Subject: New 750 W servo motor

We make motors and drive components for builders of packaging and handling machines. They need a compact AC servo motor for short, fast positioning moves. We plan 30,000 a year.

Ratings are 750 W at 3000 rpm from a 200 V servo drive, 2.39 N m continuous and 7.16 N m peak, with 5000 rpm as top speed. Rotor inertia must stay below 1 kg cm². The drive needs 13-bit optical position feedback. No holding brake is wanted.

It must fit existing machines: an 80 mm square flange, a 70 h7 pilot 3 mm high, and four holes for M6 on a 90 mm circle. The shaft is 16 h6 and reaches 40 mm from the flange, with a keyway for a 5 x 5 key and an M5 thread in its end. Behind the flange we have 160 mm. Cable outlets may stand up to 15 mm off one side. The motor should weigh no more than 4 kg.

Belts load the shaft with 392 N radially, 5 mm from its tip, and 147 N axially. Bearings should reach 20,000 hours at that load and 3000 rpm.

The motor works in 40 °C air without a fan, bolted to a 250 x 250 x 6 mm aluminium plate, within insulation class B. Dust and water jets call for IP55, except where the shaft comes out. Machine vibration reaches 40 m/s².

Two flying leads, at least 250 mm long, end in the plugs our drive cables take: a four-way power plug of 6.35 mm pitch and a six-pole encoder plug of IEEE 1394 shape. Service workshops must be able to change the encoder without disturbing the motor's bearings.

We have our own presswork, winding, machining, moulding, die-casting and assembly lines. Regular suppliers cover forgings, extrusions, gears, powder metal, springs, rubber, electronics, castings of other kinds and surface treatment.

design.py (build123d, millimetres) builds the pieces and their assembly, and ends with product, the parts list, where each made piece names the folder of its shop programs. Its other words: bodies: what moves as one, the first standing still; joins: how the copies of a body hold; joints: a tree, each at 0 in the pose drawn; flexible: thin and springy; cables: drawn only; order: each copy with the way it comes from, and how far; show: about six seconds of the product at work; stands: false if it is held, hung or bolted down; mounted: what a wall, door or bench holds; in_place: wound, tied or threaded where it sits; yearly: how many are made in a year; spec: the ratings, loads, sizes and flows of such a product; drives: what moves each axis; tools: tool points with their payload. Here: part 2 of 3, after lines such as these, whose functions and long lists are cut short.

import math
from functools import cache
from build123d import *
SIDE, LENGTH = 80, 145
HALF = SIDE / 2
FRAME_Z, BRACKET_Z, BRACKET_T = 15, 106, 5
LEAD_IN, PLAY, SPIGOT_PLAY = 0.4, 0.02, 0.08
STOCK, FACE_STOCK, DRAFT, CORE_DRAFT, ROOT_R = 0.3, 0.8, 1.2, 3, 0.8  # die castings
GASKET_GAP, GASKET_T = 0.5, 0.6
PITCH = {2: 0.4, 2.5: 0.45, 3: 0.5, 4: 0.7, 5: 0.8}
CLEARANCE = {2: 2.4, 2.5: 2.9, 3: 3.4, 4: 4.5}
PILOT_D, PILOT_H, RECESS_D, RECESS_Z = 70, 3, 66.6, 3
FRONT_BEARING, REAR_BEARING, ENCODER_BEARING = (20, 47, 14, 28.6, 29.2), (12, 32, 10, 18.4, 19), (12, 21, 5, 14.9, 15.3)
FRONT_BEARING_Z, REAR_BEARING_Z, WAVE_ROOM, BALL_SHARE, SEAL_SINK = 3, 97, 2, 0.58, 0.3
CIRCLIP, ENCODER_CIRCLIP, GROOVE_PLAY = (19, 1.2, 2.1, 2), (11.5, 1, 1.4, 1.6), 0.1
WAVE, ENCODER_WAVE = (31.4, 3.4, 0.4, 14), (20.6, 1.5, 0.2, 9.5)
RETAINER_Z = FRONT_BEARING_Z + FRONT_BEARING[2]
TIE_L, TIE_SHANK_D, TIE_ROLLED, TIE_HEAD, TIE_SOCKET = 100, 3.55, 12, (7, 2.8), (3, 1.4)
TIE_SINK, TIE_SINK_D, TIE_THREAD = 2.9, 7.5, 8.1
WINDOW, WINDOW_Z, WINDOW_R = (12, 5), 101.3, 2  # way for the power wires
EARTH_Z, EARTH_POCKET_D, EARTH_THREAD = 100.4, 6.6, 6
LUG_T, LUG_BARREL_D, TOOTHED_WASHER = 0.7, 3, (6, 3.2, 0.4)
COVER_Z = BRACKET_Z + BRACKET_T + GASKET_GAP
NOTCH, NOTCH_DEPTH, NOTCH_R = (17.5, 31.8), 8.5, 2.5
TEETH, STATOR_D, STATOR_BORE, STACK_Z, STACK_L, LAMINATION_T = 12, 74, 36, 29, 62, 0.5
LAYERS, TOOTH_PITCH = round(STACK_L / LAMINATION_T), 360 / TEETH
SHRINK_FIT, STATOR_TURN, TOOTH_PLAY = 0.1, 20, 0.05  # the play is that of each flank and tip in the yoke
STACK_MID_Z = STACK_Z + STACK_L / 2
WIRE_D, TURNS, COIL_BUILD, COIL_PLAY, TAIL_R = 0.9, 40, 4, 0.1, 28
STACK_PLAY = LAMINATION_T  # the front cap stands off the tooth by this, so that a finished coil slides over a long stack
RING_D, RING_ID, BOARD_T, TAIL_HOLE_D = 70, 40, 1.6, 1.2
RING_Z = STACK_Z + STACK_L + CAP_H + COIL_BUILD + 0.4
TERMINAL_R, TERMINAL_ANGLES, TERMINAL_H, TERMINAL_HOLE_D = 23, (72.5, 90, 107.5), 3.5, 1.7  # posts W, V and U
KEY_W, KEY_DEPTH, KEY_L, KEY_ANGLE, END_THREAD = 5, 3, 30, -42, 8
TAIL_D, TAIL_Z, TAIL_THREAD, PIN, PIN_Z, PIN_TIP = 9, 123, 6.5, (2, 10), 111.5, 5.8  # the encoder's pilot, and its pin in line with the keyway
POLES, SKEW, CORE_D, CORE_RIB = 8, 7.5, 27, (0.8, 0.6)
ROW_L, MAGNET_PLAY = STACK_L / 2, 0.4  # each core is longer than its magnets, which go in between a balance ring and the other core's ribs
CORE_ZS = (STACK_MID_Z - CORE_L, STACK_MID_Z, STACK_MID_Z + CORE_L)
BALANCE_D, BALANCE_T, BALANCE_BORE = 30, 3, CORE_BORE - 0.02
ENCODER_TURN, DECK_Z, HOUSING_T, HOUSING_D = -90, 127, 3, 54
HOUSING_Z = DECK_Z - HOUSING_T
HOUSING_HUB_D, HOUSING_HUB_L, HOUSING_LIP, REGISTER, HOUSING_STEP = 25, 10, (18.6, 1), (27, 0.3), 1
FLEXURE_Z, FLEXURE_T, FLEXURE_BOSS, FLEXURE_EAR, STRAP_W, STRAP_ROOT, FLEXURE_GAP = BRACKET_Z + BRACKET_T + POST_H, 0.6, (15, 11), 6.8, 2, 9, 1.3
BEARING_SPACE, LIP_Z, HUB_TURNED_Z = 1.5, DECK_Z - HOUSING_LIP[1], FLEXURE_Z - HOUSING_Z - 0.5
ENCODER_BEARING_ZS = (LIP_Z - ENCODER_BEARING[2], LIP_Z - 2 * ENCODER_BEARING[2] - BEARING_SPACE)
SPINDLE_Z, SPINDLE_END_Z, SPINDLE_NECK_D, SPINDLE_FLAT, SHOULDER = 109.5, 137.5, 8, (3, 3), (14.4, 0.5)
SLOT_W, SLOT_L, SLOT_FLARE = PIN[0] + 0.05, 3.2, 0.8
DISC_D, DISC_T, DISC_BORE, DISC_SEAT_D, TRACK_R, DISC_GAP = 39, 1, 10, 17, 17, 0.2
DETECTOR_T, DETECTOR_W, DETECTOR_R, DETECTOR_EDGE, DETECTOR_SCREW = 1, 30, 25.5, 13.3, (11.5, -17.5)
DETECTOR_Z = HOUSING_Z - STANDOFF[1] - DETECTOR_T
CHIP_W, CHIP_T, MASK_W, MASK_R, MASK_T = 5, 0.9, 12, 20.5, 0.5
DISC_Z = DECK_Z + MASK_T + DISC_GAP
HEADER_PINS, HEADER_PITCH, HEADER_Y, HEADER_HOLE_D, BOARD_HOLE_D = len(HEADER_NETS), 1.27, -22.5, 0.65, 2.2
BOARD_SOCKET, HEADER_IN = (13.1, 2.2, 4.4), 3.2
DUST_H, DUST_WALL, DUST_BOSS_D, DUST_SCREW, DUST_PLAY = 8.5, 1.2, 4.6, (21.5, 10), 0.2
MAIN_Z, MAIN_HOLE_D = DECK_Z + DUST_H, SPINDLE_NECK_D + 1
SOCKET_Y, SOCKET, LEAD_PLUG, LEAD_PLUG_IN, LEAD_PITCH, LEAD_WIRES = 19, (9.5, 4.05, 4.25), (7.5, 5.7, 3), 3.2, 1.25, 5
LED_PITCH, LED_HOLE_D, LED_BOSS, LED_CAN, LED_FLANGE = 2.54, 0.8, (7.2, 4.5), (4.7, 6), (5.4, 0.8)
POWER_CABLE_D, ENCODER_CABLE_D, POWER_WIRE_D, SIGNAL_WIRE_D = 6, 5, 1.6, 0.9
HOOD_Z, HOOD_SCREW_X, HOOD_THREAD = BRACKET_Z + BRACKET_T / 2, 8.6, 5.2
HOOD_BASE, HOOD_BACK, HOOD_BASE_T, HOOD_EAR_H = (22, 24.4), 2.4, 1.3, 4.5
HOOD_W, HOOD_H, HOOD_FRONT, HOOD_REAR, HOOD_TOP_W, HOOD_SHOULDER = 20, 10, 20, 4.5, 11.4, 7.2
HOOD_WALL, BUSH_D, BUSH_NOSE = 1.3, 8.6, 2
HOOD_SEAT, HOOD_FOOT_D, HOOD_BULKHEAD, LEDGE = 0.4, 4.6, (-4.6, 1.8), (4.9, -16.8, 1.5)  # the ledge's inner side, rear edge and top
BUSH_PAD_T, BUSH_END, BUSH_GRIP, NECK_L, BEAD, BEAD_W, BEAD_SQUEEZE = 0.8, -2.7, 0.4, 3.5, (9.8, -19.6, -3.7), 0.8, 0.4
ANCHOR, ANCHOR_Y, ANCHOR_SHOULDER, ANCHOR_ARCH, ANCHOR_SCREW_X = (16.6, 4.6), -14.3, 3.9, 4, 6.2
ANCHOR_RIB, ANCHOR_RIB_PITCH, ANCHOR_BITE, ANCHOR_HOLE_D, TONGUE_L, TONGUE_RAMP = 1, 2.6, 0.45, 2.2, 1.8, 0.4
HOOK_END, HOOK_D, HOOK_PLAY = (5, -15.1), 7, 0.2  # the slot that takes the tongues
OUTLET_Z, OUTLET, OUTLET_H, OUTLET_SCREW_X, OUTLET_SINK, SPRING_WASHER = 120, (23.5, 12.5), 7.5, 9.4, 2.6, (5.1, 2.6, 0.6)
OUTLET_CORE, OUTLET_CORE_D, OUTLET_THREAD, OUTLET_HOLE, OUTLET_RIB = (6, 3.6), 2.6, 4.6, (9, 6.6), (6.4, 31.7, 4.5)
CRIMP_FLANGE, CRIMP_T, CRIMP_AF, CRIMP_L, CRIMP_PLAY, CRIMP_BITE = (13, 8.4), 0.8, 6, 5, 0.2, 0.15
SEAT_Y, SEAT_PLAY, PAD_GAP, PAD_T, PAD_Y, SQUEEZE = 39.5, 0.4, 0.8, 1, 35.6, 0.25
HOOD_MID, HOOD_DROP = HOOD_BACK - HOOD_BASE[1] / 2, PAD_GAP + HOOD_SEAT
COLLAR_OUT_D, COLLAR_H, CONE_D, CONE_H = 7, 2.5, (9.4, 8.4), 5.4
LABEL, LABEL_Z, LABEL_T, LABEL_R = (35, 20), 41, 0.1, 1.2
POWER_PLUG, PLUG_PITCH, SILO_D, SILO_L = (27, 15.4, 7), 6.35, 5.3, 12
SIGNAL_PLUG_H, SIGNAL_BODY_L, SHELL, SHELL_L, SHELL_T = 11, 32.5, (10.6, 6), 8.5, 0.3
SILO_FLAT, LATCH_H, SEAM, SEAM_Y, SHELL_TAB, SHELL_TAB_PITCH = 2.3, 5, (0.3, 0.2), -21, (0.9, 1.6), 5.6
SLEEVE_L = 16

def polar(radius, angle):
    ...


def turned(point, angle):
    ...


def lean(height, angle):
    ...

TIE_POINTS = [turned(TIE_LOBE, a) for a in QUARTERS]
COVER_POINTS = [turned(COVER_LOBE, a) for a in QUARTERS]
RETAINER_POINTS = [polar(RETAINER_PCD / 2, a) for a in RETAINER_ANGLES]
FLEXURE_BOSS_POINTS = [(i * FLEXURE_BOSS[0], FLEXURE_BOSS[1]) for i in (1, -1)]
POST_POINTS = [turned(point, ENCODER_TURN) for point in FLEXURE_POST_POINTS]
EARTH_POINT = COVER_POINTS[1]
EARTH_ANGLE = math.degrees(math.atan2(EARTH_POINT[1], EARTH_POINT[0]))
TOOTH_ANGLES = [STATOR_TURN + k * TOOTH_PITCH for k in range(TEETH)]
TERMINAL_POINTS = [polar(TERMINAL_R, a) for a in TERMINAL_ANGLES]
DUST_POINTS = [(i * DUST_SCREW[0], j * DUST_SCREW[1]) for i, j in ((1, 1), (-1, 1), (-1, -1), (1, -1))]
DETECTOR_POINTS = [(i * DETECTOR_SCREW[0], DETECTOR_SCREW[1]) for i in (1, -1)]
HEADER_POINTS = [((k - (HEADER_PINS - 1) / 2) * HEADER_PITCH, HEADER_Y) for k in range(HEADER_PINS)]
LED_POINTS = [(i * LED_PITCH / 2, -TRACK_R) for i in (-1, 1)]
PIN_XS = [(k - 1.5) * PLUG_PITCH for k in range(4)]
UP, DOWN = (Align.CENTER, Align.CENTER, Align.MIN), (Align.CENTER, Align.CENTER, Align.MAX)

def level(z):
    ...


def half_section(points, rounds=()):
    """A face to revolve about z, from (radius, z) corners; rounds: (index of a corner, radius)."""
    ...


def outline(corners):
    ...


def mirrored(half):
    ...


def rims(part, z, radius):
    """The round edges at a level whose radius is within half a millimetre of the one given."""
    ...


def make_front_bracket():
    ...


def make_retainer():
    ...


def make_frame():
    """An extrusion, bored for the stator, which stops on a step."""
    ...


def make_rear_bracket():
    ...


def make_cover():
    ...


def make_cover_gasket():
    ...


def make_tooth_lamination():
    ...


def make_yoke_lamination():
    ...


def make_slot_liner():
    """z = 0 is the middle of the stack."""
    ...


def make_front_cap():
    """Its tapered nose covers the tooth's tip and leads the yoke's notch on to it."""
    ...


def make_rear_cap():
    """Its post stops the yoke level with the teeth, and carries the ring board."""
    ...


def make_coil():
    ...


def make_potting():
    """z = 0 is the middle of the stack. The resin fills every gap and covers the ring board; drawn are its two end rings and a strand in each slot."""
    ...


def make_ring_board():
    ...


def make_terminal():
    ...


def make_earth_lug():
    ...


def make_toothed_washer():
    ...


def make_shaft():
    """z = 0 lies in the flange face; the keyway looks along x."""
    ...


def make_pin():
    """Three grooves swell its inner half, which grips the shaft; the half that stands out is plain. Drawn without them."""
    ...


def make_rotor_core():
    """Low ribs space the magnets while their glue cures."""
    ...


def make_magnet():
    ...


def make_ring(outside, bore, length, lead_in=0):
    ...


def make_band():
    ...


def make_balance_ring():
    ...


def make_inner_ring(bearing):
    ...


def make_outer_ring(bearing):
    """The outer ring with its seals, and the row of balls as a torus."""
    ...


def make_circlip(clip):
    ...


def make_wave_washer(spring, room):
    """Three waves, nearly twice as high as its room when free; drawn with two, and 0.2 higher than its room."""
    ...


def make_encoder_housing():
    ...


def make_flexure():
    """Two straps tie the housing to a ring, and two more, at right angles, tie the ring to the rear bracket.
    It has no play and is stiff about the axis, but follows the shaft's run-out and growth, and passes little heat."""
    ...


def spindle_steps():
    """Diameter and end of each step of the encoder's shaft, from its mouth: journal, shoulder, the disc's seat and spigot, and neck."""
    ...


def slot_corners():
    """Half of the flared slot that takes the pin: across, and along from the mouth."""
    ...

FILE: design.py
def make_encoder_shaft():
    """A screw draws it against the end of the motor's shaft. z = 0 is its mouth; the flat on its neck shows where the slot lies."""
    steps, bore, floor = spindle_steps(), TAIL_D / 2, TAIL_Z - SPINDLE_Z
    starts, end = [0] + [z for _, z in steps[:-1]], steps[-1][1]
    with BuildPart() as part:
        corners = [point for (d, z), start in zip(steps, starts) for point in ((d / 2, start), (d / 2, z))]
        revolve(half_section([(CLEARANCE[3] / 2, floor), (bore, floor), (bore, 0), *corners, (CLEARANCE[3] / 2, end)]), Axis.Z)
        for d, z in ((TAIL_D, 0), (steps[0][0], 0), *steps[3:]):
            chamfer(rims(part, z, d / 2), LEAD_IN)
        with BuildSketch(level(ENCODER_BEARING_ZS[1] - SPINDLE_Z)):
            Circle(DISC_SEAT_D / 2)
            Circle(ENCODER_CIRCLIP[0] / 2, mode=Mode.SUBTRACT)
        extrude(amount=-ENCODER_CIRCLIP[1] - GROOVE_PLAY, mode=Mode.SUBTRACT)
        with BuildSketch(Plane.YZ):
            add(outline(mirrored([(*point, 0) for point in slot_corners()])))
            with Locations((0, SLOT_L - SLOT_W / 2)):
                Circle(SLOT_W / 2)
        extrude(amount=TAIL_D, mode=Mode.SUBTRACT)
        with Locations((SPINDLE_FLAT[0], 0, end)):
            Box(SPINDLE_NECK_D, SPINDLE_NECK_D, SPINDLE_FLAT[1], align=(Align.MIN, Align.CENTER, Align.MAX), mode=Mode.SUBTRACT)
    return part.part


def make_disc():
    return make_ring(DISC_D, DISC_BORE, DISC_T)


def make_mask():
    """Its inner edge is ground about the centre of its pattern, so the housing's register sets both its radius and its skew."""
    with BuildPart() as part:
        with BuildSketch():
            Rectangle(MASK_W, MASK_R, align=(Align.CENTER, Align.MAX))
            Circle(REGISTER[0] / 2, mode=Mode.SUBTRACT)
        extrude(amount=MASK_T)
    return part.part


def make_photodetector():
    with BuildPart() as part:
        Box(CHIP_W, CHIP_W, CHIP_T, align=UP)
    return part.part


def make_detector_board():
    with BuildPart() as part:
        with BuildSketch():
            Circle(DETECTOR_R)
            with Locations((0, -DETECTOR_EDGE)):
                Rectangle(DETECTOR_W, DETECTOR_R, align=(Align.CENTER, Align.MAX), mode=Mode.INTERSECT)
            with Locations(*DETECTOR_POINTS):
                Circle(BOARD_HOLE_D / 2, mode=Mode.SUBTRACT)
            with Locations(*HEADER_POINTS):
                Circle(HEADER_HOLE_D / 2, mode=Mode.SUBTRACT)
        extrude(amount=DETECTOR_T)
    return part.part


def make_header():
    """z = 0 is the top of the detector board."""
    with BuildPart() as part:
        Box(HEADER_PINS * HEADER_PITCH, 2.1, 1, align=UP)
        with Locations(level(-DETECTOR_T - 0.5)), GridLocations(HEADER_PITCH, 0, HEADER_PINS, 1):
            Box(0.4, 0.4, MAIN_Z - DETECTOR_Z - BOARD_SOCKET[2] + HEADER_IN + 0.5, align=UP)
    return part.part


def make_board_socket():
    """z = 0 is the underside of the main board, which it lets lift off the header."""
    with BuildPart() as part:
        Box(*BOARD_SOCKET, align=DOWN)
        with GridLocations(HEADER_PITCH, 0, HEADER_PINS, 1):
            Box(0.4, 0.4, BOARD_T + 0.8, align=UP)
        with Locations(level(-BOARD_SOCKET[2])), GridLocations(HEADER_PITCH, 0, HEADER_PINS, 1):
            Box(0.4, 0.4, HEADER_IN + 0.7, align=UP, mode=Mode.SUBTRACT)
    return part.part


def make_dust_ring():
    """Closes the room round the disc, carries the main board and holds the emitter over the track. Its skirt fits the deck's pilot."""
    outside, shelf, skirt = HOUSING_D / 2, 1.4, 0.2 - HOUSING_STEP
    top = Plane(origin=(0, 0, DUST_H), x_dir=(-1, 0, 0), z_dir=(0, 0, -1))
    with BuildPart() as part:
        revolve(half_section([(outside - DUST_WALL, skirt), (outside - 0.15, skirt), (outside, DUST_H), (outside - DUST_WALL - 0.15, DUST_H)]), Axis.Z)
        with Locations(*DUST_POINTS):
            Cone(DUST_BOSS_D / 2, DUST_BOSS_D / 2 + 0.15, DUST_H, align=UP)
        with BuildSketch(top):
            Circle(outside - DUST_WALL / 2)
            with Locations((0, 5 - TRACK_R)):
                RectangleRounded(19, outside, 2, align=(Align.CENTER, Align.MAX), mode=Mode.INTERSECT)
            with Locations((0, HEADER_Y)):
                RectangleRounded(BOARD_SOCKET[0] + 0.8, BOARD_SOCKET[1] + 0.8, 0.5, mode=Mode.SUBTRACT)
        extrude(amount=shelf)
        with Locations(level(DUST_H)), Locations((0, -TRACK_R)):
            Cone(LED_BOSS[0] / 2 - 0.2, LED_BOSS[0] / 2, LED_BOSS[1], align=DOWN)
            CounterBoreHole(LED_CAN[0] / 2 + 0.05, LED_FLANGE[0] / 2 + 0.1, LED_FLANGE[1])
        with Locations(*DUST_POINTS):
            Cone(2.2 / 2, 2.4 / 2, DUST_H, align=UP, mode=Mode.SUBTRACT)
    return part.part


def make_emitter():
    """A point source in a TO-46 can, whose lens gives a parallel beam 4 across; z = 0 is the main board."""
    (can, height), (flange, flange_top), base = LED_CAN, LED_FLANGE, 0.4
    with BuildPart() as part:
        revolve(half_section([(0, base), (flange / 2, base), (flange / 2, flange_top), (can / 2, flange_top), (can / 2, height - 1.4), (2, height - 1.4),
                              (2, height), (0, height)], [(6, 1.3)]), Axis.Z)
        with Locations(level(base)), GridLocations(LED_PITCH, 0, 2, 1):
            Cylinder(0.45 / 2, base + BOARD_T + 1, align=DOWN)
    return part.part


def make_main_board():
    with BuildPart() as part:
        with BuildSketch():
            Circle(HOUSING_D / 2)
            for points, d in (([(0, 0)], MAIN_HOLE_D), (DUST_POINTS, BOARD_HOLE_D), (HEADER_POINTS, HEADER_HOLE_D), (LED_POINTS, LED_HOLE_D)):
                with Locations(*points):
                    Circle(d / 2, mode=Mode.SUBTRACT)
        extrude(amount=BOARD_T)
    return part.part


def make_socket():
    """Its mouth looks along y."""
    with BuildPart() as part:
        Box(*SOCKET, align=UP)
        with Locations((0, SOCKET[1] / 2, SOCKET[2] / 2)):
            Box(LEAD_PLUG[0], 2 * LEAD_PLUG_IN, LEAD_PLUG[2], mode=Mode.SUBTRACT)
        with Locations((0, SOCKET[1] / 2 - LEAD_PLUG_IN + 1.4, SOCKET[2])):
            Box(2.4, 1.3, 1, align=DOWN, mode=Mode.SUBTRACT)
    return part.part


def make_lead_plug():
    with BuildPart() as part:
        Box(*LEAD_PLUG, align=(Align.CENTER, Align.MIN, Align.CENTER))
        with BuildSketch(Plane.YZ), Locations((0, LEAD_PLUG[2] / 2)):
            Polygon((0.8, 0), (2, 0), (2, 0.35), align=None)
        extrude(amount=1, both=True)
        with BuildSketch(Plane.XZ.offset(-LEAD_PLUG[1])), GridLocations(LEAD_PITCH, 0, LEAD_WIRES, 1):
            Circle(0.5)
        extrude(amount=2, mode=Mode.SUBTRACT)
    return part.part


# ---------------------------------------------------------------- outlets, label and plugs

def hood_section(wall=0):
    """The hood seen from the front, with chamfered shoulders."""
    foot, top = HOOD_W / 2 - wall, HOOD_TOP_W / 2 - wall / 3
    half = [(foot, 0), (foot - lean(HOOD_SHOULDER, 2), HOOD_SHOULDER - wall / 2), (top, HOOD_H - wall)]
    with BuildSketch() as sketch:
        Polygon(*half, *[(-x, y) for x, y in half[::-1]], align=None)
    return sketch.sketch


def arch_section(radius, foot_z):
    """Round about the power lead, with sides that open downward."""
    foot = radius + lean(BUSH_D / 2 - foot_z, 2)
    with BuildSketch() as sketch:
        with BuildLine():
            top = CenterArc((0, BUSH_D / 2), radius, 2, 176)
            Polyline(top @ 1, (-foot, foot_z), (foot, foot_z), top @ 0)
        make_face()
    return sketch.sketch


@cache
def hood_shape(wall=0):
    """The hood's outside, or with a wall the room in it; y = 0 is the line of its screws."""
    front, rear, slope = wall - HOOD_FRONT, -HOOD_REAR - wall, HOOD_BACK - 0.4 - wall
    with BuildPart() as part:
        extrude(Plane.XZ * hood_section(wall), HOOD_FRONT)
        with BuildSketch(Plane.YZ):
            Polygon((front, 0), (rear, 0), (rear - lean(HOOD_H, 2), HOOD_H), (front + lean(HOOD_H, 2), HOOD_H), align=None)
        extrude(amount=HOOD_W, both=True, mode=Mode.INTERSECT)
        # The roof slopes down between the two screws
        with BuildSketch(Plane.XZ.offset(HOOD_FRONT / 2)):
            top = HOOD_TOP_W / 2 - wall
            Polygon((-top - 0.3, 0), (top + 0.3, 0), (top, HOOD_H - wall), (-top, HOOD_H - wall), align=None)
        tail = extrude(amount=-HOOD_FRONT, mode=Mode.PRIVATE)
        with BuildSketch(Plane.YZ):
            Polygon((-HOOD_FRONT / 2, 0), (slope, 0), (slope - 0.2, HOOD_EAR_H - wall / 2),
                    (-HOOD_REAR - wall / 3, HOOD_H - wall), (-HOOD_FRONT / 2, HOOD_H - wall), align=None)
        add(tail & extrude(amount=HOOD_W, both=True, mode=Mode.PRIVATE))
    return part.part


@cache
def hood_moulding():
    with BuildPart() as part:
        add(hood_shape())
        with BuildSketch(), Locations((0, HOOD_MID)):
            RectangleRounded(*HOOD_BASE, 1.5)
        extrude(amount=HOOD_BASE_T, taper=2)
        with BuildSketch(), Locations((0, HOOD_BACK)):
            RectangleRounded(HOOD_BASE[0], HOOD_BACK + HOOD_REAR + 1, 1.5, align=(Align.CENTER, Align.MAX))
        extrude(amount=HOOD_EAR_H, taper=2)
        add(hood_shape(HOOD_WALL), mode=Mode.SUBTRACT)
        extrude(Plane.XZ.offset(HOOD_FRONT / 2) * arch_section(BUSH_D / 2, 0), HOOD_FRONT, dir=(0, -1, 0), mode=Mode.SUBTRACT)
        # A bulkhead keeps the whole seal on the frame
        with BuildSketch(), Locations((0, HOOD_BULKHEAD[0])):
            Rectangle(HOOD_W, HOOD_BULKHEAD[1], align=(Align.CENTER, Align.MIN))
        add(extrude(amount=HOOD_H, taper=-1, mode=Mode.PRIVATE) & hood_shape(HOOD_WALL / 2))
        # A cheek in each front corner
        side, edge, _ = LEDGE
        with BuildSketch(), Locations((0, edge)), GridLocations(side + HOOD_W / 2, 0, 2, 1):
            Rectangle(HOOD_W / 2 - side, HOOD_FRONT + edge, align=(Align.CENTER, Align.MAX))
        add(extrude(amount=HOOD_H, taper=-1, mode=Mode.PRIVATE) & hood_shape(HOOD_WALL / 2))
        # A foot under each screw stands on the rear bracket's seat
        with Locations(level(-HOOD_DROP)), GridLocations(2 * HOOD_SCREW_X, 0, 2, 1):
            Cylinder(HOOD_FOOT_D / 2, HOOD_DROP, align=UP)
            Cone(2.5 / 2, 2.3 / 2, HOOD_DROP + HOOD_EAR_H, align=UP, mode=Mode.SUBTRACT)
    return part.part


def hook_slot(play=0):
    with BuildSketch(level(LEDGE[2])) as sketch, Locations((0, HOOK_END[1])):
        SlotCenterToCenter(2 * HOOK_END[0], HOOK_D - 2 * play)
    return sketch.sketch


def make_hood():
    """A slot through both cheeks leaves two ledges, which hook under the lead anchor's tongues. It is milled, as the mould has no lifters."""
    with BuildPart() as part:
        add(hood_moulding())
        extrude(hook_slot(), ANCHOR_SHOULDER + HOOK_PLAY - LEDGE[2], mode=Mode.SUBTRACT)
    return part.part


@cache
def anchor_casting():
    """Clamps the power lead to the frame with two ribs, and holds the hood's nose down with two tongues. It has the hood's origin."""
    (width, length), (side, _, ledge) = ANCHOR, LEDGE
    front = ANCHOR_Y - length / 2
    with BuildPart() as part:
        with BuildSketch(level(-HOOD_DROP)), Locations((0, ANCHOR_Y)):
            RectangleRounded(width, length, 0.5)
        block = extrude(amount=HOOD_H, taper=DRAFT, mode=Mode.PRIVATE)
        with BuildSketch(Plane.XZ):
            add(arch_section(ANCHOR_ARCH - 0.05, -HOOD_DROP))
            with Locations((0, ANCHOR_SHOULDER)):
                Rectangle(width, ANCHOR_SHOULDER + HOOD_DROP, align=(Align.CENTER, Align.MAX))
        add(block & extrude(amount=HOOD_FRONT, mode=Mode.PRIVATE))
        extrude(Plane.XZ * arch_section(POWER_CABLE_D / 2 - ANCHOR_BITE, -HOOD_DROP), HOOD_FRONT, dir=(0, -1, 0), mode=Mode.SUBTRACT)
        for k in (-1, 0, 1):
            groove = Plane.XZ.offset(-ANCHOR_Y - k * ANCHOR_RIB_PITCH) * arch_section(POWER_CABLE_D / 2 - 0.1, -HOOD_DROP)
            extrude(groove, (ANCHOR_RIB_PITCH - ANCHOR_RIB) / 2, both=True, mode=Mode.SUBTRACT)
        for x in (side, 0.3 - width / 2):
            with BuildSketch(Plane.YZ.offset(x)):
                tip = front - TONGUE_L
                Polygon((front + 0.5, ledge), (front + 0.5, ANCHOR_SHOULDER), (tip + 0.1, ANCHOR_SHOULDER), (tip, ledge + TONGUE_RAMP), (tip + TONGUE_RAMP, ledge), align=None)
            add(extrude(amount=width / 2 - 0.3 - side, dir=(1, 0, 0), mode=Mode.PRIVATE) & extrude(hook_slot(HOOK_PLAY), HOOD_H, mode=Mode.PRIVATE))
    return part.part


def make_anchor():
    with BuildPart() as part:
        add(anchor_casting())
        with Locations((0, ANCHOR_Y)), GridLocations(2 * ANCHOR_SCREW_X, 0, 2, 1):
            Hole(ANCHOR_HOLE_D / 2)
    return part.part


def make_power_bush():
    """Gasket and cable bush in one, with the hood's origin. A bead seals the hood, a bed carries the lead under the anchor, and a neck lines the window."""
    front, pad, (side, bead_front, bead_rear) = HOOD_BACK - HOOD_BASE[1], BUSH_PAD_T - HOOD_DROP, BEAD
    window, bed = (0, WINDOW_Z - HOOD_Z), POWER_CABLE_D - 2 * ANCHOR_BITE - 0.3
    with BuildPart() as part:
        with BuildSketch(level(-HOOD_DROP)):
            with Locations((0, front)):
                RectangleRounded(HOOD_BASE[0], BUSH_END - front, 1.6, align=(Align.CENTER, Align.MIN))
            with Locations((0, ANCHOR_Y)):
                RectangleRounded(ANCHOR[0] + SEAT_PLAY, ANCHOR[1] + SEAT_PLAY, 0.5, mode=Mode.SUBTRACT)
        extrude(amount=BUSH_PAD_T)
        with BuildSketch(level(-HOOD_DROP)), Locations((0, ANCHOR_Y)):
            Rectangle(bed, ANCHOR[1] + SEAT_PLAY)
        extrude(amount=HOOD_DROP + (BUSH_D - POWER_CABLE_D) / 2 + SQUEEZE)
        with BuildSketch(level(pad)), Locations((0, (bead_front + bead_rear) / 2)):
            for grow, mode in ((BEAD_W, Mode.ADD), (-BEAD_W, Mode.SUBTRACT)):
                RectangleRounded(2 * side + grow, bead_rear - bead_front + grow, 1 + grow / 2, mode=mode)
        extrude(amount=BEAD_SQUEEZE - pad)
        nose = Plane.XZ.offset(HOOD_FRONT + BUSH_NOSE)
        extrude(nose * arch_section(BUSH_D / 2 + SQUEEZE, pad), BUSH_NOSE + HOOD_WALL + lean(HOOD_H, 2), dir=(0, 1, 0))
        with BuildSketch(nose), Locations((0, BUSH_D / 2)):
            Circle((POWER_CABLE_D - BUSH_GRIP) / 2)
        extrude(amount=-BUSH_NOSE - 2 * HOOD_WALL, mode=Mode.SUBTRACT)
        with BuildSketch(level(-HOOD_DROP)), Locations(window):
            RectangleRounded(*WINDOW, WINDOW_R)
        extrude(amount=-NECK_L)
        with BuildSketch(level(pad)), Locations(window):
            RectangleRounded(WINDOW[0] - 2 * BUSH_PAD_T, WINDOW[1] - 2 * BUSH_PAD_T, WINDOW_R - BUSH_PAD_T)
        extrude(amount=-NECK_L - BUSH_PAD_T, mode=Mode.SUBTRACT)
    return part.part


def make_crimp_flange():
    """Crimped on the encoder lead's jacket and screen, and shut in between cover and outlet. z = 0 is the outlet's seat."""
    with BuildPart() as part:
        with BuildSketch():
            RectangleRounded(*CRIMP_FLANGE, 2)
        extrude(amount=-CRIMP_T)
        with BuildSketch(level(-CRIMP_T)):
            RegularPolygon(CRIMP_AF / 2, 6, major_radius=False)
        extrude(amount=-CRIMP_L)
        Hole(ENCODER_CABLE_D / 2 - CRIMP_BITE)
    return part.part


def make_outlet():
    """Its cone squeezes the bush on to the cable."""
    with BuildPart() as part:
        with BuildSketch():
            RectangleRounded(*OUTLET, 1.5)
        extrude(amount=OUTLET_H, taper=1)
        fillet(part.edges().group_by(Axis.Z)[-1], 0.5)
        revolve(half_section([(0, 0), (CONE_D[0] / 2, 0), (CONE_D[1] / 2, CONE_H),
                              (COLLAR_OUT_D / 2, CONE_H), (COLLAR_OUT_D / 2, OUTLET_H), (0, OUTLET_H)]), Axis.Z, mode=Mode.SUBTRACT)
        with BuildSketch(level(OUTLET_H - OUTLET_SINK)), GridLocations(2 * OUTLET_SCREW_X + 4, 0, 2, 1):
            SlotCenterToCenter(4, 5.6)
        extrude(amount=OUTLET_SINK, taper=-3, mode=Mode.SUBTRACT)
        with GridLocations(2 * OUTLET_SCREW_X, 0, 2, 1):
            Cone(CLEARANCE[2.5] / 2, CLEARANCE[2.5] / 2 - 0.1, OUTLET_H - OUTLET_SINK, align=UP, mode=Mode.SUBTRACT)
        with GridLocations(2 * OUTLET_CORE[0], 2 * OUTLET_CORE[1], 2, 2):
            Cone(OUTLET_CORE_D / 2, OUTLET_CORE_D / 2 - 0.1, OUTLET_H - OUTLET_SINK - HOOD_WALL, align=UP, mode=Mode.SUBTRACT)
    return part.part


def make_encoder_bush():
    """Gasket and cable bush in one; z = 0 lies under the outlet."""
    top = OUTLET_H + COLLAR_H
    with BuildPart() as part:
        with BuildSketch():
            RectangleRounded(*OUTLET, 1.5)
            with GridLocations(2 * OUTLET_SCREW_X, 0, 2, 1):
                Circle(CLEARANCE[2.5] / 2, mode=Mode.SUBTRACT)
        extrude(amount=-PAD_T)
        revolve(half_section([(0, 0), (CONE_D[0] / 2 + SQUEEZE, 0), (CONE_D[1] / 2 + SQUEEZE, CONE_H), (COLLAR_OUT_D / 2, CONE_H), (COLLAR_OUT_D / 2, top),
                              (0, top)], [(4, 0.5)]), Axis.Z)
        Hole(ENCODER_CABLE_D / 2)
    return part.part


def make_label():
    with BuildPart() as part:
        with BuildSketch():
            RectangleRounded(*LABEL, LABEL_R)
        extrude(amount=LABEL_T)
    return part.part


def make_power_plug():
    """Four-way plug, 6.35 pitch; the wires enter at y = 0 and the silos point to -y."""
    width, length, height = POWER_PLUG
    with BuildPart() as part:
        Box(width, length, height, align=(Align.CENTER, Align.MAX, Align.CENTER))
        chamfer(part.edges().filter_by(Axis.Y), 0.5)
        with BuildSketch(Plane.XZ.offset(length)), GridLocations(PLUG_PITCH, 0, 4, 1):
            Circle(SILO_D / 2)
        extrude(amount=SILO_L)
        # A flat on each outer silo keys the plug
        with Locations(*[(x - SILO_FLAT, -length, 0) for x in (PIN_XS[0], PIN_XS[-1])]):
            Box(0.6, SILO_L, SILO_D, align=(Align.MAX, Align.MAX, Align.CENTER), mode=Mode.SUBTRACT)
        with Locations((0, 0, height / 2)):
            Box(width / 2, 2.2, 1.5, align=(Align.CENTER, Align.MAX, Align.MIN))
        # Two latches with tapered noses, each on a short web
        latch = [(13.4, -13), (15.6, -13), (15.8, -5), (18.2, -5), (18.2, -7), (17.2, -9), (16.6, -23.5), (15.6, -24.5), (14, -21), (15.1, -21), (15.2, -15), (13.4, -15)]
        with BuildSketch():
            Polygon(*latch[::-1], align=None)
            mirror(about=Plane.YZ)
        wings = extrude(amount=LATCH_H / 2, both=True, mode=Mode.PRIVATE)
        with BuildSketch(Plane.YZ):
            Polygon((0, -LATCH_H / 2), (0, LATCH_H / 2), (-21, LATCH_H / 2), (-24.5, 1), (-24.5, -1), (-21, -LATCH_H / 2), align=None)
        add(wings & extrude(amount=width, both=True, mode=Mode.PRIVATE))
        for start, depth, d in ((0, 6, 4), (6, 8, 2.2), (14, length + SILO_L - 14, 3.8)):
            with BuildSketch(Plane.XZ.offset(start)), GridLocations(PLUG_PITCH, 0, 4, 1):
                Circle(d / 2)
            extrude(amount=depth, mode=Mode.SUBTRACT)
    return part.part


def make_power_pin():
    with BuildPart() as part:
        revolve(half_section([(0, 6), (0.85, 6), (0.85, 2), (1.3, 2), (1.3, 6), (1.1, 6), (1.1, 24), (0.5, 25), (0, 25)]), Axis.Z)
    return part.part


def shell_section(inset=0):
    """The six-pole IEEE 1394 outline, keyed by two cut corners."""
    x, y = SHELL[0] / 2 - inset, SHELL[1] / 2 - inset
    with BuildSketch() as sketch:
        Polygon((-x, -y), (x - 1.7, -y), (x, 1.7 - y), (x, y - 1.7), (x - 1.7, y), (-x, y), align=None)
        fillet(sketch.vertices(), 0.8 - inset / 2)
    return sketch.sketch


def make_signal_plug():
    """The cable enters at y = 0 and the shell points to -y."""
    back = (Align.CENTER, Align.MAX, Align.CENTER)
    with BuildPart() as part:
        body = [(6.4, 0), (6.4, -16), (8.7, -20), (8.7, -26), (6.2, -SIGNAL_BODY_L)]
        with BuildSketch():
            Polygon(*[(-x, y) for x, y in body], *body[::-1], align=None)
        extrude(amount=SIGNAL_PLUG_H / 2, both=True)
        # Finger pads and the guides of the latches
        side = [(6, -8), (8.4, -8), (8.4, -15.5), (9.3, -15.5), (9.3, -40), (7, -40), (7, -33), (6, -31)]
        with BuildSketch():
            Polygon(*side[::-1], align=None)
            mirror(about=Plane.YZ)
        extrude(amount=3.5, both=True)
        with Locations((0, -33.5, 0)), GridLocations(14, 0, 2, 1):
            Box(2.4, 7, 3.4, align=back, mode=Mode.SUBTRACT)
        # In each half of the case: the windows of its catches, and a seam across it
        with Locations((0, 0, SIGNAL_PLUG_H / 2), (0, 0, -SIGNAL_PLUG_H / 2)):
            with Locations(*[(i * x, y) for x, y in ((6.4, -3), (8.7, -23.5)) for i in (1, -1)]):
                Box(1.6, 1.5, 2, align=back, mode=Mode.SUBTRACT)
            with Locations((0, SEAM_Y)):
                Box(2 * SIGNAL_PLUG_H, SEAM[0], 2 * SEAM[1], mode=Mode.SUBTRACT)
        with BuildSketch(Plane.XZ):
            Circle(ENCODER_CABLE_D / 2 + 0.2)
        extrude(amount=8, mode=Mode.SUBTRACT)
        extrude(Plane.XZ.offset(SIGNAL_BODY_L) * shell_section(), 4, dir=(0, 1, 0), mode=Mode.SUBTRACT)
    return part.part


def shell_tabs():
    """Two tabs on each long side of the shell lock the insert."""
    with BuildPart() as part:
        with Locations((-0.4, 0, SHELL_L)), GridLocations(SHELL_TAB_PITCH, SHELL[1] - SHELL_T, 2, 2):
            Box(SHELL_TAB[0], SHELL_T, SHELL_TAB[1], align=UP)
    return part.part


def make_signal_shell():
    with BuildPart() as part:
        extrude(level(-4) * shell_section(), SHELL_L + 4)
        extrude(level(-4) * shell_section(SHELL_T), SHELL_L + 4, mode=Mode.SUBTRACT)
        with BuildSketch(Plane.XZ), Locations((0, 3.5)):
            Circle(0.6)
        extrude(amount=SHELL[1], both=True, mode=Mode.SUBTRACT)
        add(shell_tabs())
    return part.part


def make_signal_insert():
    with BuildPart() as part:
        extrude(level(-4) * shell_section(SHELL_T), SHELL_L + 4)
        extrude(level(SHELL_L) * shell_section(), 2)
        add(shell_tabs(), mode=Mode.SUBTRACT)
        with Locations((-0.4, 0, SHELL_L + 2)):
            Box(6.8, 2.4, 7, align=DOWN, mode=Mode.SUBTRACT)
    return part.part


def make_signal_contact():
    with BuildPart() as part:
        Box(0.8, 0.4, 6.5, align=UP)
    return part.part


def make_sleeve():
    jacket, neck = POWER_CABLE_D / 2, 2.1
    with BuildPart() as part:
        revolve(half_section([(jacket, 0), (jacket + 0.6, 0), (jacket + 0.6, 10.5), (neck + 0.5, 13), (neck + 0.5, SLEEVE_L), (neck, SLEEVE_L), (neck, 12.7),
                              (jacket, 10.2)], [(2, 2), (3, 2)]), Axis.Z)
    return part.part


# ---------------------------------------------------------------- screws

PAN_HEAD = {2: (4, 1.6), 2.5: (5, 2.1), 3: (5.6, 2.4)}
CAP_HEAD = {3: (5.5, 2.5)}


@cache
def make_pan_screw(size, length):
    d, k = PAN_HEAD[size]
    tip = 0.6 * PITCH[size]
    with BuildPart() as part:
        revolve(half_section([(0, -length), (size / 2 - tip, -length), (size / 2, tip - length), (size / 2, 0), (d / 2, 0), (d / 2, k), (0, k)], [(5, 0.55 * k)]), Axis.Z)
        for turn in (0, 90):
            with BuildSketch(Plane.XZ.rotated((0, 0, turn))):
                Polygon((-0.1 * d, 0.3 * k), (0.1 * d, 0.3 * k), (0.3 * d, 1.1 * k), (-0.3 * d, 1.1 * k), align=None)
            extrude(amount=0.06 * d, both=True, mode=Mode.SUBTRACT)
    return part.part


@cache
def make_cap_screw(size, length):
    d, key = CAP_HEAD[size]
    tip = 0.7 * PITCH[size]
    with BuildPart() as part:
        revolve(half_section([(0, -length), (size / 2 - tip, -length), (size / 2, tip - length), (size / 2, 0), (d / 2, 0), (d / 2, 0.9 * size),
                              (d / 2 - 0.1 * size, size), (0, size)]), Axis.Z)
        with BuildSketch(level(size)):
            RegularPolygon(key / 2, 6, major_radius=False)
        extrude(amount=-size / 2, mode=Mode.SUBTRACT)
    return part.part


def make_spring_washer():
    """Drawn flat, as it is when tightened."""
    outside, _, thickness = SPRING_WASHER
    with BuildPart() as part:
        add(make_ring(*SPRING_WASHER))
        Box(0.4, outside, thickness, align=(Align.CENTER, Align.MIN, Align.MIN), mode=Mode.SUBTRACT)
    return part.part


def tie_screw_corners(thread_d):
    """Half section of the through bolt: a low head, a shank at the pitch diameter and a rolled M4 thread."""
    shank, (head_d, head_h) = TIE_SHANK_D / 2, TIE_HEAD
    return [(0, -TIE_L), (1.5, -TIE_L), (thread_d / 2, thread_d / 2 - 1.5 - TIE_L), (thread_d / 2, TIE_ROLLED - TIE_L), (shank, TIE_ROLLED - TIE_L),
            (shank, -0.2), (shank + 0.2, 0), (head_d / 2, 0), (head_d / 2, head_h - 0.4), (head_d / 2 - 0.4, head_h), (0, head_h)]


def make_tie_screw():
    with BuildPart() as part:
        revolve(half_section(tie_screw_corners(4)), Axis.Z)
        with BuildSketch(level(TIE_HEAD[1])):
            RegularPolygon(TIE_SOCKET[0] / 2, 6, major_radius=False)
        extrude(amount=-TIE_SOCKET[1], mode=Mode.SUBTRACT)
    return part.part

# ---------------------------------------------------------------- places

MOTOR = Location(Plane(origin=(0, 0, HALF), x_dir=(-1, 0, 0), z_dir=(0, 1, 0)))
FLIP = Rotation(0, 180, 0)


def at(z, point=(0, 0), turn=0):
    """A place in the motor, z behind the flange face."""
    return MOTOR * Location((*point, z), (0, 0, turn))


def in_encoder(z, point=(0, 0)):
    return at(z, turned(point, ENCODER_TURN), ENCODER_TURN)


def spot(place, point=(0, 0, 0)):
    return [round(v, 2) for v in (place * Location(point)).position]


def heading(place, way):
    return [round(b - a, 3) for a, b in zip(place.position, (place * Location(way)).position)]


HOOD = Location((0, HOOD_Z, SIDE + PAD_GAP))
OUTLET_PLACE = Location((0, OUTLET_Z, HALF + SEAT_Y + PAD_GAP))
POWER_PLUG_PLACE = Location((97.7, -6.6, 11.9), (0, 0, -12)) * Rotation(20, 0, 0)
SIGNAL_PLUG_PLACE = Location((67.5, 17, SIGNAL_PLUG_H / 2), (0, 0, -30))
SHELL_PLACE = SIGNAL_PLUG_PLACE * Location((0, -SIGNAL_BODY_L, 0), (90, 0, 0))
SLEEVE_PLACE = Location(Plane(origin=(97, 24.5, 39), z_dir=(0.23, -0.71, -0.67)))
EARTH_PLACE = at(EARTH_Z + TOOTHED_WASHER[2], EARTH_POINT, EARTH_ANGLE + 90)
COVER_SCREW_ZS = [LENGTH - NOTCH_DEPTH + (TOOTHED_WASHER[2] if k == 0 else 0) for k in range(4)]
SOCKET_PLACE = in_encoder(MAIN_Z + BOARD_T, (0, SOCKET_Y))
LEAD_PLUG_PLACE = SOCKET_PLACE * Location((0, SOCKET[1] / 2 - LEAD_PLUG_IN, SOCKET[2] / 2))
LAYER_ZS = [STACK_Z + k * LAMINATION_T for k in range(LAYERS)]
ROWS = [(STACK_Z + k * ROW_L, KEY_ANGLE + k * SKEW) for k in range(2)]

if __name__ == "__main__":
    tooth_lamination, yoke_lamination, coil, toothed_washer = make_tooth_lamination(), make_yoke_lamination(), make_coil(), make_toothed_washer()
    rotor_core, magnet, balance_ring, terminal, tie_screw = make_rotor_core(), make_magnet(), make_balance_ring(), make_terminal(), make_tie_screw()
    small_inner, small_outer, power_pin, contact = make_inner_ring(ENCODER_BEARING), make_outer_ring(ENCODER_BEARING), make_power_pin(), make_signal_contact()
    assembly = Compound(children=[
        at(0) * make_front_bracket(),  # Front bracket-1
        at(FRAME_Z) * make_frame(),  # Frame-1
        at(BRACKET_Z) * make_rear_bracket(),  # Rear bracket-1
        at(COVER_Z) * make_cover(),  # Encoder cover-1
        at(COVER_Z - (GASKET_GAP + GASKET_T) / 2) * make_cover_gasket(),  # Cover gasket-1
        at(RETAINER_Z) * make_retainer(),  # Bearing retainer-1
        *[at(RECESS_Z, p) * FLIP * make_pan_screw(3, 18) for p in RETAINER_POINTS],  # Retainer screw
        *[at(BRACKET_Z + BRACKET_T - TIE_SINK, p) * tie_screw for p in TIE_POINTS],  # Tie screw
        *[at(z, p) * make_pan_screw(3, 30) for z, p in zip(COVER_SCREW_ZS, COVER_POINTS)],  # Cover screw
        *[at(z, turn=STATOR_TURN) * tooth_lamination for z in LAYER_ZS],  # Tooth lamination
        *[at(z, turn=STATOR_TURN) * yoke_lamination for z in LAYER_ZS],  # Yoke lamination
        *[at(STACK_Z - STACK_PLAY, turn=a) * Rotation(180, 0, 0) * make_front_cap() for a in TOOTH_ANGLES],  # Front coil cap
        *[at(STACK_Z + STACK_L, turn=a) * make_rear_cap() for a in TOOTH_ANGLES],  # Rear coil cap
        *[at(STACK_MID_Z, turn=a) * Rotation(flip, 0, 0) * make_slot_liner() for a in TOOTH_ANGLES for flip in (0, 180)],  # Slot liner
        *[at(STACK_MID_Z, turn=a) * coil for a in TOOTH_ANGLES],  # Stator coil
        at(STACK_MID_Z) * make_potting(),  # Stator potting-1
        at(RING_Z) * make_ring_board(),  # Ring board-1
        *[at(RING_Z + BOARD_T, p) * terminal for p in TERMINAL_POINTS],  # Phase terminal
        EARTH_PLACE * make_earth_lug(),  # Earth lug-1
        at(EARTH_Z, EARTH_POINT) * toothed_washer,  # Earth washer-1
        at(LENGTH - NOTCH_DEPTH, COVER_POINTS[0]) * toothed_washer,  # Earth washer-2
        EARTH_PLACE * Location((0, 0, LUG_T)) * make_pan_screw(3, 6),  # Earth screw-1
        at(0, turn=KEY_ANGLE) * make_shaft(),  # Shaft-1
        at(PIN_Z, turn=KEY_ANGLE) * Location((PIN_TIP, 0, 0), (0, -90, 0)) * make_pin(),  # Encoder pin-1
        *[at(z, turn=a) * rotor_core for z, (_, a) in zip(CORE_ZS, ROWS)],  # Rotor core
        *[at(z, turn=a + k * 360 / POLES) * magnet for z, a in ROWS for k in range(POLES)],  # Rotor magnet
        at(STACK_Z) * make_band(),  # Magnet band-1
        at(CORE_ZS[0]) * FLIP * balance_ring,  # Balance ring-1
        at(CORE_ZS[-1] + BALANCE_T) * FLIP * balance_ring,  # Balance ring-2
        at(FRONT_BEARING_Z) * make_inner_ring(FRONT_BEARING),  # Front bearing inner-1
        at(FRONT_BEARING_Z) * make_outer_ring(FRONT_BEARING),  # Front bearing outer-1
        at(FRONT_BEARING_Z - CIRCLIP[1]) * make_circlip(CIRCLIP),  # Circlip-1
        at(REAR_BEARING_Z) * make_inner_ring(REAR_BEARING),  # Rear bearing inner-1
        at(REAR_BEARING_Z) * make_outer_ring(REAR_BEARING),  # Rear bearing outer-1
        at(REAR_BEARING_Z + REAR_BEARING[2] - 0.1) * make_wave_washer(WAVE, WAVE_ROOM),  # Wave washer-1
        in_encoder(HOUSING_Z) * make_encoder_housing(),  # Encoder housing-1
        in_encoder(FLEXURE_Z) * make_flexure(),  # Encoder flexure-1
        *[in_encoder(FLEXURE_Z, p) * FLIP * make_pan_screw(3, 6) for p in FLEXURE_BOSS_POINTS],  # Flexure screw
        *[at(FLEXURE_Z + FLEXURE_T, p) * make_pan_screw(3, 6) for p in POST_POINTS],  # Housing screw
        *[at(z) * small_inner for z in ENCODER_BEARING_ZS],  # Encoder bearing inner
        *[at(z) * small_outer for z in ENCODER_BEARING_ZS],  # Encoder bearing outer
        at(ENCODER_BEARING_ZS[0] - BEARING_SPACE - 0.1) * make_wave_washer(ENCODER_WAVE, BEARING_SPACE),  # Encoder wave washer-1
        at(ENCODER_BEARING_ZS[1] - ENCODER_CIRCLIP[1], turn=KEY_ANGLE) * make_circlip(ENCODER_CIRCLIP),  # Encoder circlip-1
        at(SPINDLE_Z, turn=KEY_ANGLE) * make_encoder_shaft(),  # Encoder shaft-1
        at(SPINDLE_END_Z) * make_cap_screw(3, 20),  # Encoder shaft screw-1
        at(DISC_Z) * make_disc(),  # Code disc-1
        in_encoder(DECK_Z) * make_mask(),  # Fixed mask-1
        in_encoder(DETECTOR_Z) * make_detector_board(),  # Detector board-1
        in_encoder(DETECTOR_Z + DETECTOR_T, (0, -TRACK_R)) * make_photodetector(),  # Photodetector-1
        in_encoder(DETECTOR_Z + DETECTOR_T, (0, HEADER_Y)) * make_header(),  # Board header-1
        *[in_encoder(DETECTOR_Z, p) * FLIP * make_pan_screw(2, 4) for p in DETECTOR_POINTS],  # Detector screw
        in_encoder(DECK_Z) * make_dust_ring(),  # Dust ring-1
        in_encoder(MAIN_Z, (0, -TRACK_R)) * FLIP * make_emitter(),  # Emitter-1
        in_encoder(MAIN_Z) * make_main_board(),  # Main board-1
        in_encoder(MAIN_Z, (0, HEADER_Y)) * make_board_socket(),  # Board socket-1
        *[in_encoder(MAIN_Z + BOARD_T, p) * make_pan_screw(2, 14) for p in DUST_POINTS],  # Board screw
        SOCKET_PLACE * make_socket(),  # Lead socket-1
        LEAD_PLUG_PLACE * make_lead_plug(),  # Lead plug-1
        HOOD * make_hood(),  # Power hood-1
        HOOD * make_power_bush(),  # Power bush-1
        HOOD * make_anchor(),  # Lead anchor-1
        *[HOOD * Location((side * ANCHOR_SCREW_X, ANCHOR_Y, ANCHOR_SHOULDER)) * make_pan_screw(2, 8) for side in (1, -1)],  # Anchor screw
        OUTLET_PLACE * Location((0, 0, -PAD_GAP)) * make_crimp_flange(),  # Crimp flange-1
        *[HOOD * Location((side * HOOD_SCREW_X, 0, HOOD_EAR_H)) * make_pan_screw(2, 10) for side in (1, -1)],  # Hood screw
        OUTLET_PLACE * make_outlet(),  # Encoder outlet-1
        OUTLET_PLACE * make_encoder_bush(),  # Encoder bush-1
        *[OUTLET_PLACE * Location((side * OUTLET_SCREW_X, 0, OUTLET_H - OUTLET_SINK)) * make_spring_washer() for side in (1, -1)],  # Outlet washer
        *[OUTLET_PLACE * Location((side * OUTLET_SCREW_X, 0, OUTLET_H - OUTLET_SINK + SPRING_WASHER[2])) * make_pan_screw(2.5, 10) for side in (1, -1)],  # Outlet screw
        Location((0, LABEL_Z, SIDE)) * make_label(),  # Label-1
        POWER_PLUG_PLACE * make_power_plug(),  # Power plug-1
        *[POWER_PLUG_PLACE * Location((x, 0, 0), (90, 0, 0)) * power_pin for x in PIN_XS],  # Power pin
        SLEEVE_PLACE * make_sleeve(),  # Shrink sleeve-1
        SIGNAL_PLUG_PLACE * make_signal_plug(),  # Encoder plug-1
        SHELL_PLACE * make_signal_shell(),  # Encoder plug shell-1
        SHELL_PLACE * make_signal_insert(),  # Encoder plug insert-1
        *[SHELL_PLACE * Location((x - 0.4, y, SHELL_L - 5)) * contact for x in (-2, 0, 2) for y in (-1, 1)],  # Encoder plug contact
    ])

# ---------------------------------------------------------------- product

FRONT, REAR, ABOVE = [0, -1, 0], [0, 1, 0], [0, 0, 1]
RATED_NM, PEAK_NM, TOP_RPM = 2.39, 7.16, 5000


def copies(name, count):
    return [f"{name}-{k + 1}" for k in range(count)]


def put(names, way=None, travel=0):
    return {"put": names if isinstance(names, list) else [names], **({"from": way, "travel": travel} if way else {})}


def cable(d, finish, stations):
    return {"d": d, "finish": finish, "through": [["stator", list(point), list(way)] for point, way in stations]}


def arch(before, points, after):
    """Stations along a free length of cable; each heads from the point before it to the one after."""
    row = [before, *points, after]
    return [(point, [round(v, 2) for v in (Vector(b) - Vector(a)).normalized()]) for a, point, b in zip(row, row[1:], row[2:])]


def station(place, point, way):
    return spot(place, point), heading(place, way)


def made(folder, material, finish, **more):
    return {"folder": folder, "material": material, "finish": finish, **more}


def female(size, points, start, end):
    return [{"male": False, "d": size, "pitch": PITCH[size], "from": [*p, start], "to": [*p, end]} for p in points]


LEAD_Z = SIDE + PAD_GAP + BUSH_D / 2
JACKET_END, ENCODER_JACKET_END, DROP_Z = HOOD_Z + ANCHOR_Y + ANCHOR[1] / 2 + 1.5, SEAT_Y - CRIMP_T - CRIMP_L - 0.7, WINDOW_Z + 0.8
POWER_ARCH = [(-3.5, 65, 109), (-4, 57.5, 129.5), (2.5, 54.5, 152), (24, 55, 163), (46.5, 55, 154.5), (60.5, 55.5, 139), (71, 55.5, 122), (78.5, 54.5, 104),
              (84.5, 51, 86), (89, 45.5, 69), (92.5, 36.5, 53.5)]
ENCODER_ARCH = [(6, 119.5, 109.5), (22, 119.5, 124.5), (44.5, 122, 128.5), (65, 124.5, 120.5), (81.5, 124.5, 106), (93, 121, 88), (100, 114.5, 69),
                (102.5, 104.5, 51), (101, 91, 35), (96.5, 74, 22), (89, 55, 12.5), (79, 36, 7)]
POWER_BEND, ENCODER_RISE = (-0.4, 77.5, 89.8), (0, OUTLET_Z, 90)
CORES = ["#3f9a35 plastic", "#1c5c96 plastic", "white plastic", "#d0281e plastic"]  # earth, W, V and U, from pin 4 to pin 1
CORE_PLACES = [(-1.15, 0), (0, 1.15), (0, -1.15), (1.15, 0)]
SLEEVE_ACROSS = Location(Plane(origin=SLEEVE_PLACE.position, x_dir=Vector(0.71, 0.23, 0), z_dir=heading(SLEEVE_PLACE, (0, 0, 1))))

power_lead = cable(POWER_CABLE_D, "black rubber", [((0, JACKET_END, LEAD_Z), FRONT), ((0, HOOD_Z - HOOD_FRONT - 0.5, LEAD_Z), FRONT), (POWER_BEND, (-0.06, -0.76, 0.65)),
                                                   *arch(POWER_BEND, POWER_ARCH, spot(SLEEVE_PLACE)), *[station(SLEEVE_PLACE, (0, 0, z), (0, 0, 1)) for z in (-2, 10)]])
plug_wires = [cable(POWER_WIRE_D, colour, [station(SLEEVE_ACROSS, (*p, 10), (0, 0, 1)), station(SLEEVE_ACROSS, (*p, SLEEVE_L), (0, 0, 1)),
                                           *[station(POWER_PLUG_PLACE, (x, y, 0), (0, -1, 0)) for y in (0, -5.9)]])
              for colour, p, x in zip(CORES, CORE_PLACES, PIN_XS)]


def through_window(place, k):
    """A core's way from the jacket's end down into the frame, where the four lie abreast."""
    x = k * (POWER_WIRE_D + 0.1)
    return [((place[0], JACKET_END, LEAD_Z + place[1]), REAR), *[((x, DROP_Z, z), (0, 0, -1)) for z in (SIDE - HOOD_SEAT, SIDE - HOOD_SEAT - NECK_L)]]


phase_wires = [cable(POWER_WIRE_D, colour, [*through_window(place, k), station(at(DROP_Z), (x * 0.95, y + 1, 0), (x / TERMINAL_R, -1, 0))])
               for colour, place, k, (x, y) in zip(CORES[1:], ((-0.85, -0.85), (-0.85, 0.85), (0.85, 0.85)), (-1.5, -0.5, 0.5), TERMINAL_POINTS)]
# The earth core has slack, so that it is the last to take a pull
earth_wire = cable(POWER_WIRE_D, CORES[0], [*through_window((0.85, -0.85), 1.5), station(at(DROP_Z + 0.6), (-8.5, 28.5, 0), (-0.8, -0.6, 0)),
                                            station(at(DROP_Z + 0.4), (-19, 17.5, 0), (-0.75, -0.66, 0)),
                                            *[station(EARTH_PLACE, (0, y, LUG_BARREL_D / 2), (0, -1, 0)) for y in (9.3, 5)]])
encoder_lead = cable(ENCODER_CABLE_D, "black rubber", [((0, OUTLET_Z, HALF + ENCODER_JACKET_END), ABOVE), (ENCODER_RISE, ABOVE), *arch(ENCODER_RISE, ENCODER_ARCH, spot(SIGNAL_PLUG_PLACE)),
                                                       *[station(SIGNAL_PLUG_PLACE, (0, y, 0), (0, -1, 0)) for y in (0, -7.9)]])
# The signal wires and the screen's drain wire lie side by side round the encoder, long enough to unplug them with the cover drawn off
SERVICE_LOOP = [((0, ENCODER_JACKET_END, OUTLET_Z), (0, -1, 0), (0, 0, 1)), ((5, 29.3, 120.5), (1, -0.17, 0.15), (0, 0, 1)), ((21, 21, 126), (0.7, -0.7, 0.3), (0, 0, 1)),
                ((28.6, 8, 129), (0.25, -1, 0.15), (0, 0.15, 1)), ((29.6, 0, 135.3), (0, 0, 1), (0, 1, 0))]
signal_wires = [cable(SIGNAL_WIRE_D, colour, [*[station(at(z, (x, y)), tuple(Vector(across) * k * SIGNAL_WIRE_D), way) for (x, y, z), way, across in SERVICE_LOOP],
                                              *[station(LEAD_PLUG_PLACE, (-k * LEAD_PITCH, LEAD_PLUG[1] + y, 0), (0, -1, 0)) for y in (1, -1.9)]])
                for k, colour in enumerate(("#d0281e plastic", "black plastic", "#6ab4e6 plastic", "white plastic", "#3f9a35 plastic"), -2)]

STARS, YOKES = copies("Tooth lamination", LAYERS), copies("Yoke lamination", LAYERS)
COILS, LINERS, MAGNETS = copies("Stator coil", TEETH), copies("Slot liner", 2 * TEETH), copies("Rotor magnet", 2 * POLES)
FORMERS = [[f"Front coil cap-{k + 1}", *LINERS[2 * k:2 * k + 2], f"Rear coil cap-{k + 1}"] for k in range(TEETH)]
MAGNET_ANGLES = [a + k * 360 / POLES for _, a in ROWS for k in range(POLES)]
outward = lambda angle: heading(MOTOR, (*polar(1, angle), 0))
PAINT, PBT, BLACK = "#101012 paint", "PBT-GF30 V0", "black plastic"
ENCODER_PLUG, POWER_PLUG_NAME = "6-pole encoder plug, IEEE 1394 shape, 30 V 0.5 A", "Universal Mate-N-Lok 4-way plug with pins, 600 V 15 A"

product = {
    "name": "AC servo motor 750 W, 80 mm flange",
    "yearly": 30000,
    "pieces": {
        # The body is painted black; flange face, pilot, joint faces, seats, threads and the earth pocket are masked and stay bare
        "Front bracket": made("front_bracket", "aluminium A380", PAINT, threads=female(4, TIE_POINTS, FRAME_Z, FRAME_Z - TIE_THREAD)),
        "Frame": made("frame", "aluminium 6063-T6", PAINT),
        "Rear bracket": made("rear_bracket", "aluminium A380", PAINT),
        "Encoder cover": made("encoder_cover", "aluminium A380", PAINT),
        "Cover gasket": made("cover_gasket", "rubber NBR", "black rubber"),
        "Bearing retainer": made("bearing_retainer", "structural steel S355", "zinc steel"),
        "Tie screw": made("tie_screw", "bolt steel 23MnB4", "zinc steel",
                          threads=[{"male": True, "d": 4, "pitch": PITCH[4], "from": [0, 0, TIE_ROLLED - TIE_L], "to": [0, 0, -TIE_L]}]),
        "Tooth lamination": made("tooth_lamination", "electrical steel M400-50A", "steel"),
        "Yoke lamination": made("yoke_lamination", "electrical steel M400-50A", "steel"),
        "Front coil cap": made("front_coil_cap", PBT, "#e6dfc8 plastic"),
        "Rear coil cap": made("rear_coil_cap", PBT, "#e6dfc8 plastic"),
        "Slot liner": made("slot_liner", "PET", "white plastic"),
        "Ring board": made("ring_board", "FR4", "green plastic"),
        "Shaft": made("shaft", "steel C45", "steel"),
        "Rotor core": made("rotor_core", "sintered steel", "steel"),
        "Balance ring": made("balance_ring", "brass C360", "brass"),
        "Encoder flexure": made("encoder_flexure", "stainless spring steel 301", "stainless steel"),
        "Encoder housing": made("encoder_housing", "aluminium A380", "aluminium"),
        "Encoder shaft": made("encoder_shaft", "stainless steel 303", "stainless steel"),
        "Detector board": made("detector_board", "FR4", "green plastic"),
        "Dust ring": made("dust_ring", PBT, BLACK),
        "Main board": made("main_board", "FR4", "green plastic"),
        "Power hood": made("power_hood", PBT, BLACK),
        "Lead anchor": made("lead_anchor", "aluminium A380", "aluminium"),
        "Power bush": made("power_bush", "rubber NBR", "black rubber"),
        "Encoder outlet": made("encoder_outlet", PBT, BLACK),
        "Encoder bush": made("encoder_bush", "rubber NBR", "black rubber"),
        "Label": made("label", "PET", "white plastic"),
        "Stator coil": {"bought": f"self-bonding enamelled copper wire {WIRE_D} mm, grade 2, 6.2 m for {TURNS} turns, 168 milliohm, 4.4 A",
                        "material": "copper", "finish": "copper", "grams": 35},
        "Stator potting": {"bought": "filled epoxy potting resin, class B", "material": "epoxy", "finish": "#4a3b2e plastic", "grams": 75},
        "Rotor magnet": {"bought": "NdFeB N48UH arc magnet, nickel plated", "material": "neodymium", "finish": "nickel", "grams": 7.9},
        "Magnet band": {"bought": "glass-fibre banding tape with epoxy, 0.15 mm", "material": "glass fibre", "finish": "#c9b872 plastic", "grams": 2},
        # The 6204 and the 6201 are ordered with C3 clearance for their press fits; all four bearings have 2RZ seals and polyurea grease for life
        "Front bearing inner": {"bought": "BEARING 6204"},
        "Front bearing outer": {"bought": "BEARING 6204"},
        "Rear bearing inner": {"bought": "BEARING 6201"},
        "Rear bearing outer": {"bought": "BEARING 6201"},
        "Encoder bearing inner": {"bought": "BEARING 6801"},
        "Encoder bearing outer": {"bought": "BEARING 6801"},
        "Circlip": {"bought": "DIN 471 circlip 20 x 1.2", "material": "spring steel", "finish": "blackened steel", "grams": 1.4, "flexible": True},
        "Wave washer": {"bought": "wave spring for a 32 mm bearing seat, 89 N at 2 mm", "material": "spring steel", "finish": "blackened steel",
                        "grams": 1, "flexible": True},
        "Encoder circlip": {"bought": "DIN 471 circlip 12 x 1", "material": "spring steel", "finish": "blackened steel", "grams": 0.5, "flexible": True},
        "Encoder wave washer": {"bought": "wave spring for a 21 mm bearing seat, 15 N at 1.5 mm", "material": "spring steel", "finish": "blackened steel",
                                "grams": 0.15, "flexible": True},
        "Encoder pin": {"bought": "ISO 8741 grooved pin 2 x 10", "material": "steel", "finish": "steel", "grams": 0.24},
        "Code disc": {"bought": "glass code disc 39 x 10, 2048 lines with index and pole tracks", "material": "glass", "finish": "clear", "grams": 2.8},
        "Fixed mask": {"bought": "chrome-on-glass reticle for 2048 lines, six windows within 3.5 mm", "material": "glass", "finish": "chrome", "grams": 0.1},
        "Photodetector": {"bought": "six-channel photodetector array with light control, QFN-32, 5 V 6 mA, to 125 C", "material": "epoxy", "finish": BLACK, "grams": 0.07},
        "Emitter": {"bought": "point-source infrared LED with collimating lens, TO-46, 850 nm, 1.5 degrees, 50 mA, to 125 C", "material": "steel", "finish": "nickel", "grams": 0.3},
        "Board header": {"bought": "stacking pin header 1 x 10, 1.27 pitch, 1 A", "material": "brass", "finish": "gold", "grams": 0.3},
        "Board socket": {"bought": "socket strip 1 x 10, 1.27 pitch, 1 A", "material": "PBT-GF30", "finish": BLACK, "grams": 0.2},
        "Lead socket": {"bought": "JST SM05B-GHS socket, 50 V 1 A", "material": "PA6", "finish": "#e6dfc8 plastic", "grams": 0.2},
        "Lead plug": {"bought": "JST GHR-05V plug with crimp contacts, 50 V 1 A", "material": "PA6", "finish": "white plastic", "grams": 0.1},
        "Phase terminal": {"bought": "turret solder terminal 1.6 mm, 15 A", "material": "brass", "finish": "tin", "grams": 0.15},
        "Earth lug": {"bought": "crimp ring terminal M3, 0.5 to 1 mm2", "material": "copper", "finish": "tin", "grams": 0.4},
        "Earth washer": {"bought": "DIN 6798 A serrated lock washer M3", "material": "spring steel", "finish": "zinc steel", "grams": 0.05},
        "Outlet washer": {"bought": "DIN 127 B spring washer M2.5", "material": "spring steel", "finish": "zinc steel", "grams": 0.07},
        "Crimp flange": {"bought": "crimp flange with ferrule, cable clamp for a 5 mm screened lead", "material": "brass", "finish": "tin", "grams": 1},
        "Power plug": {"bought": POWER_PLUG_NAME, "material": "PA6", "finish": "white plastic", "grams": 4},
        "Power pin": {"bought": POWER_PLUG_NAME, "material": "brass", "finish": "tin", "grams": 0.4},
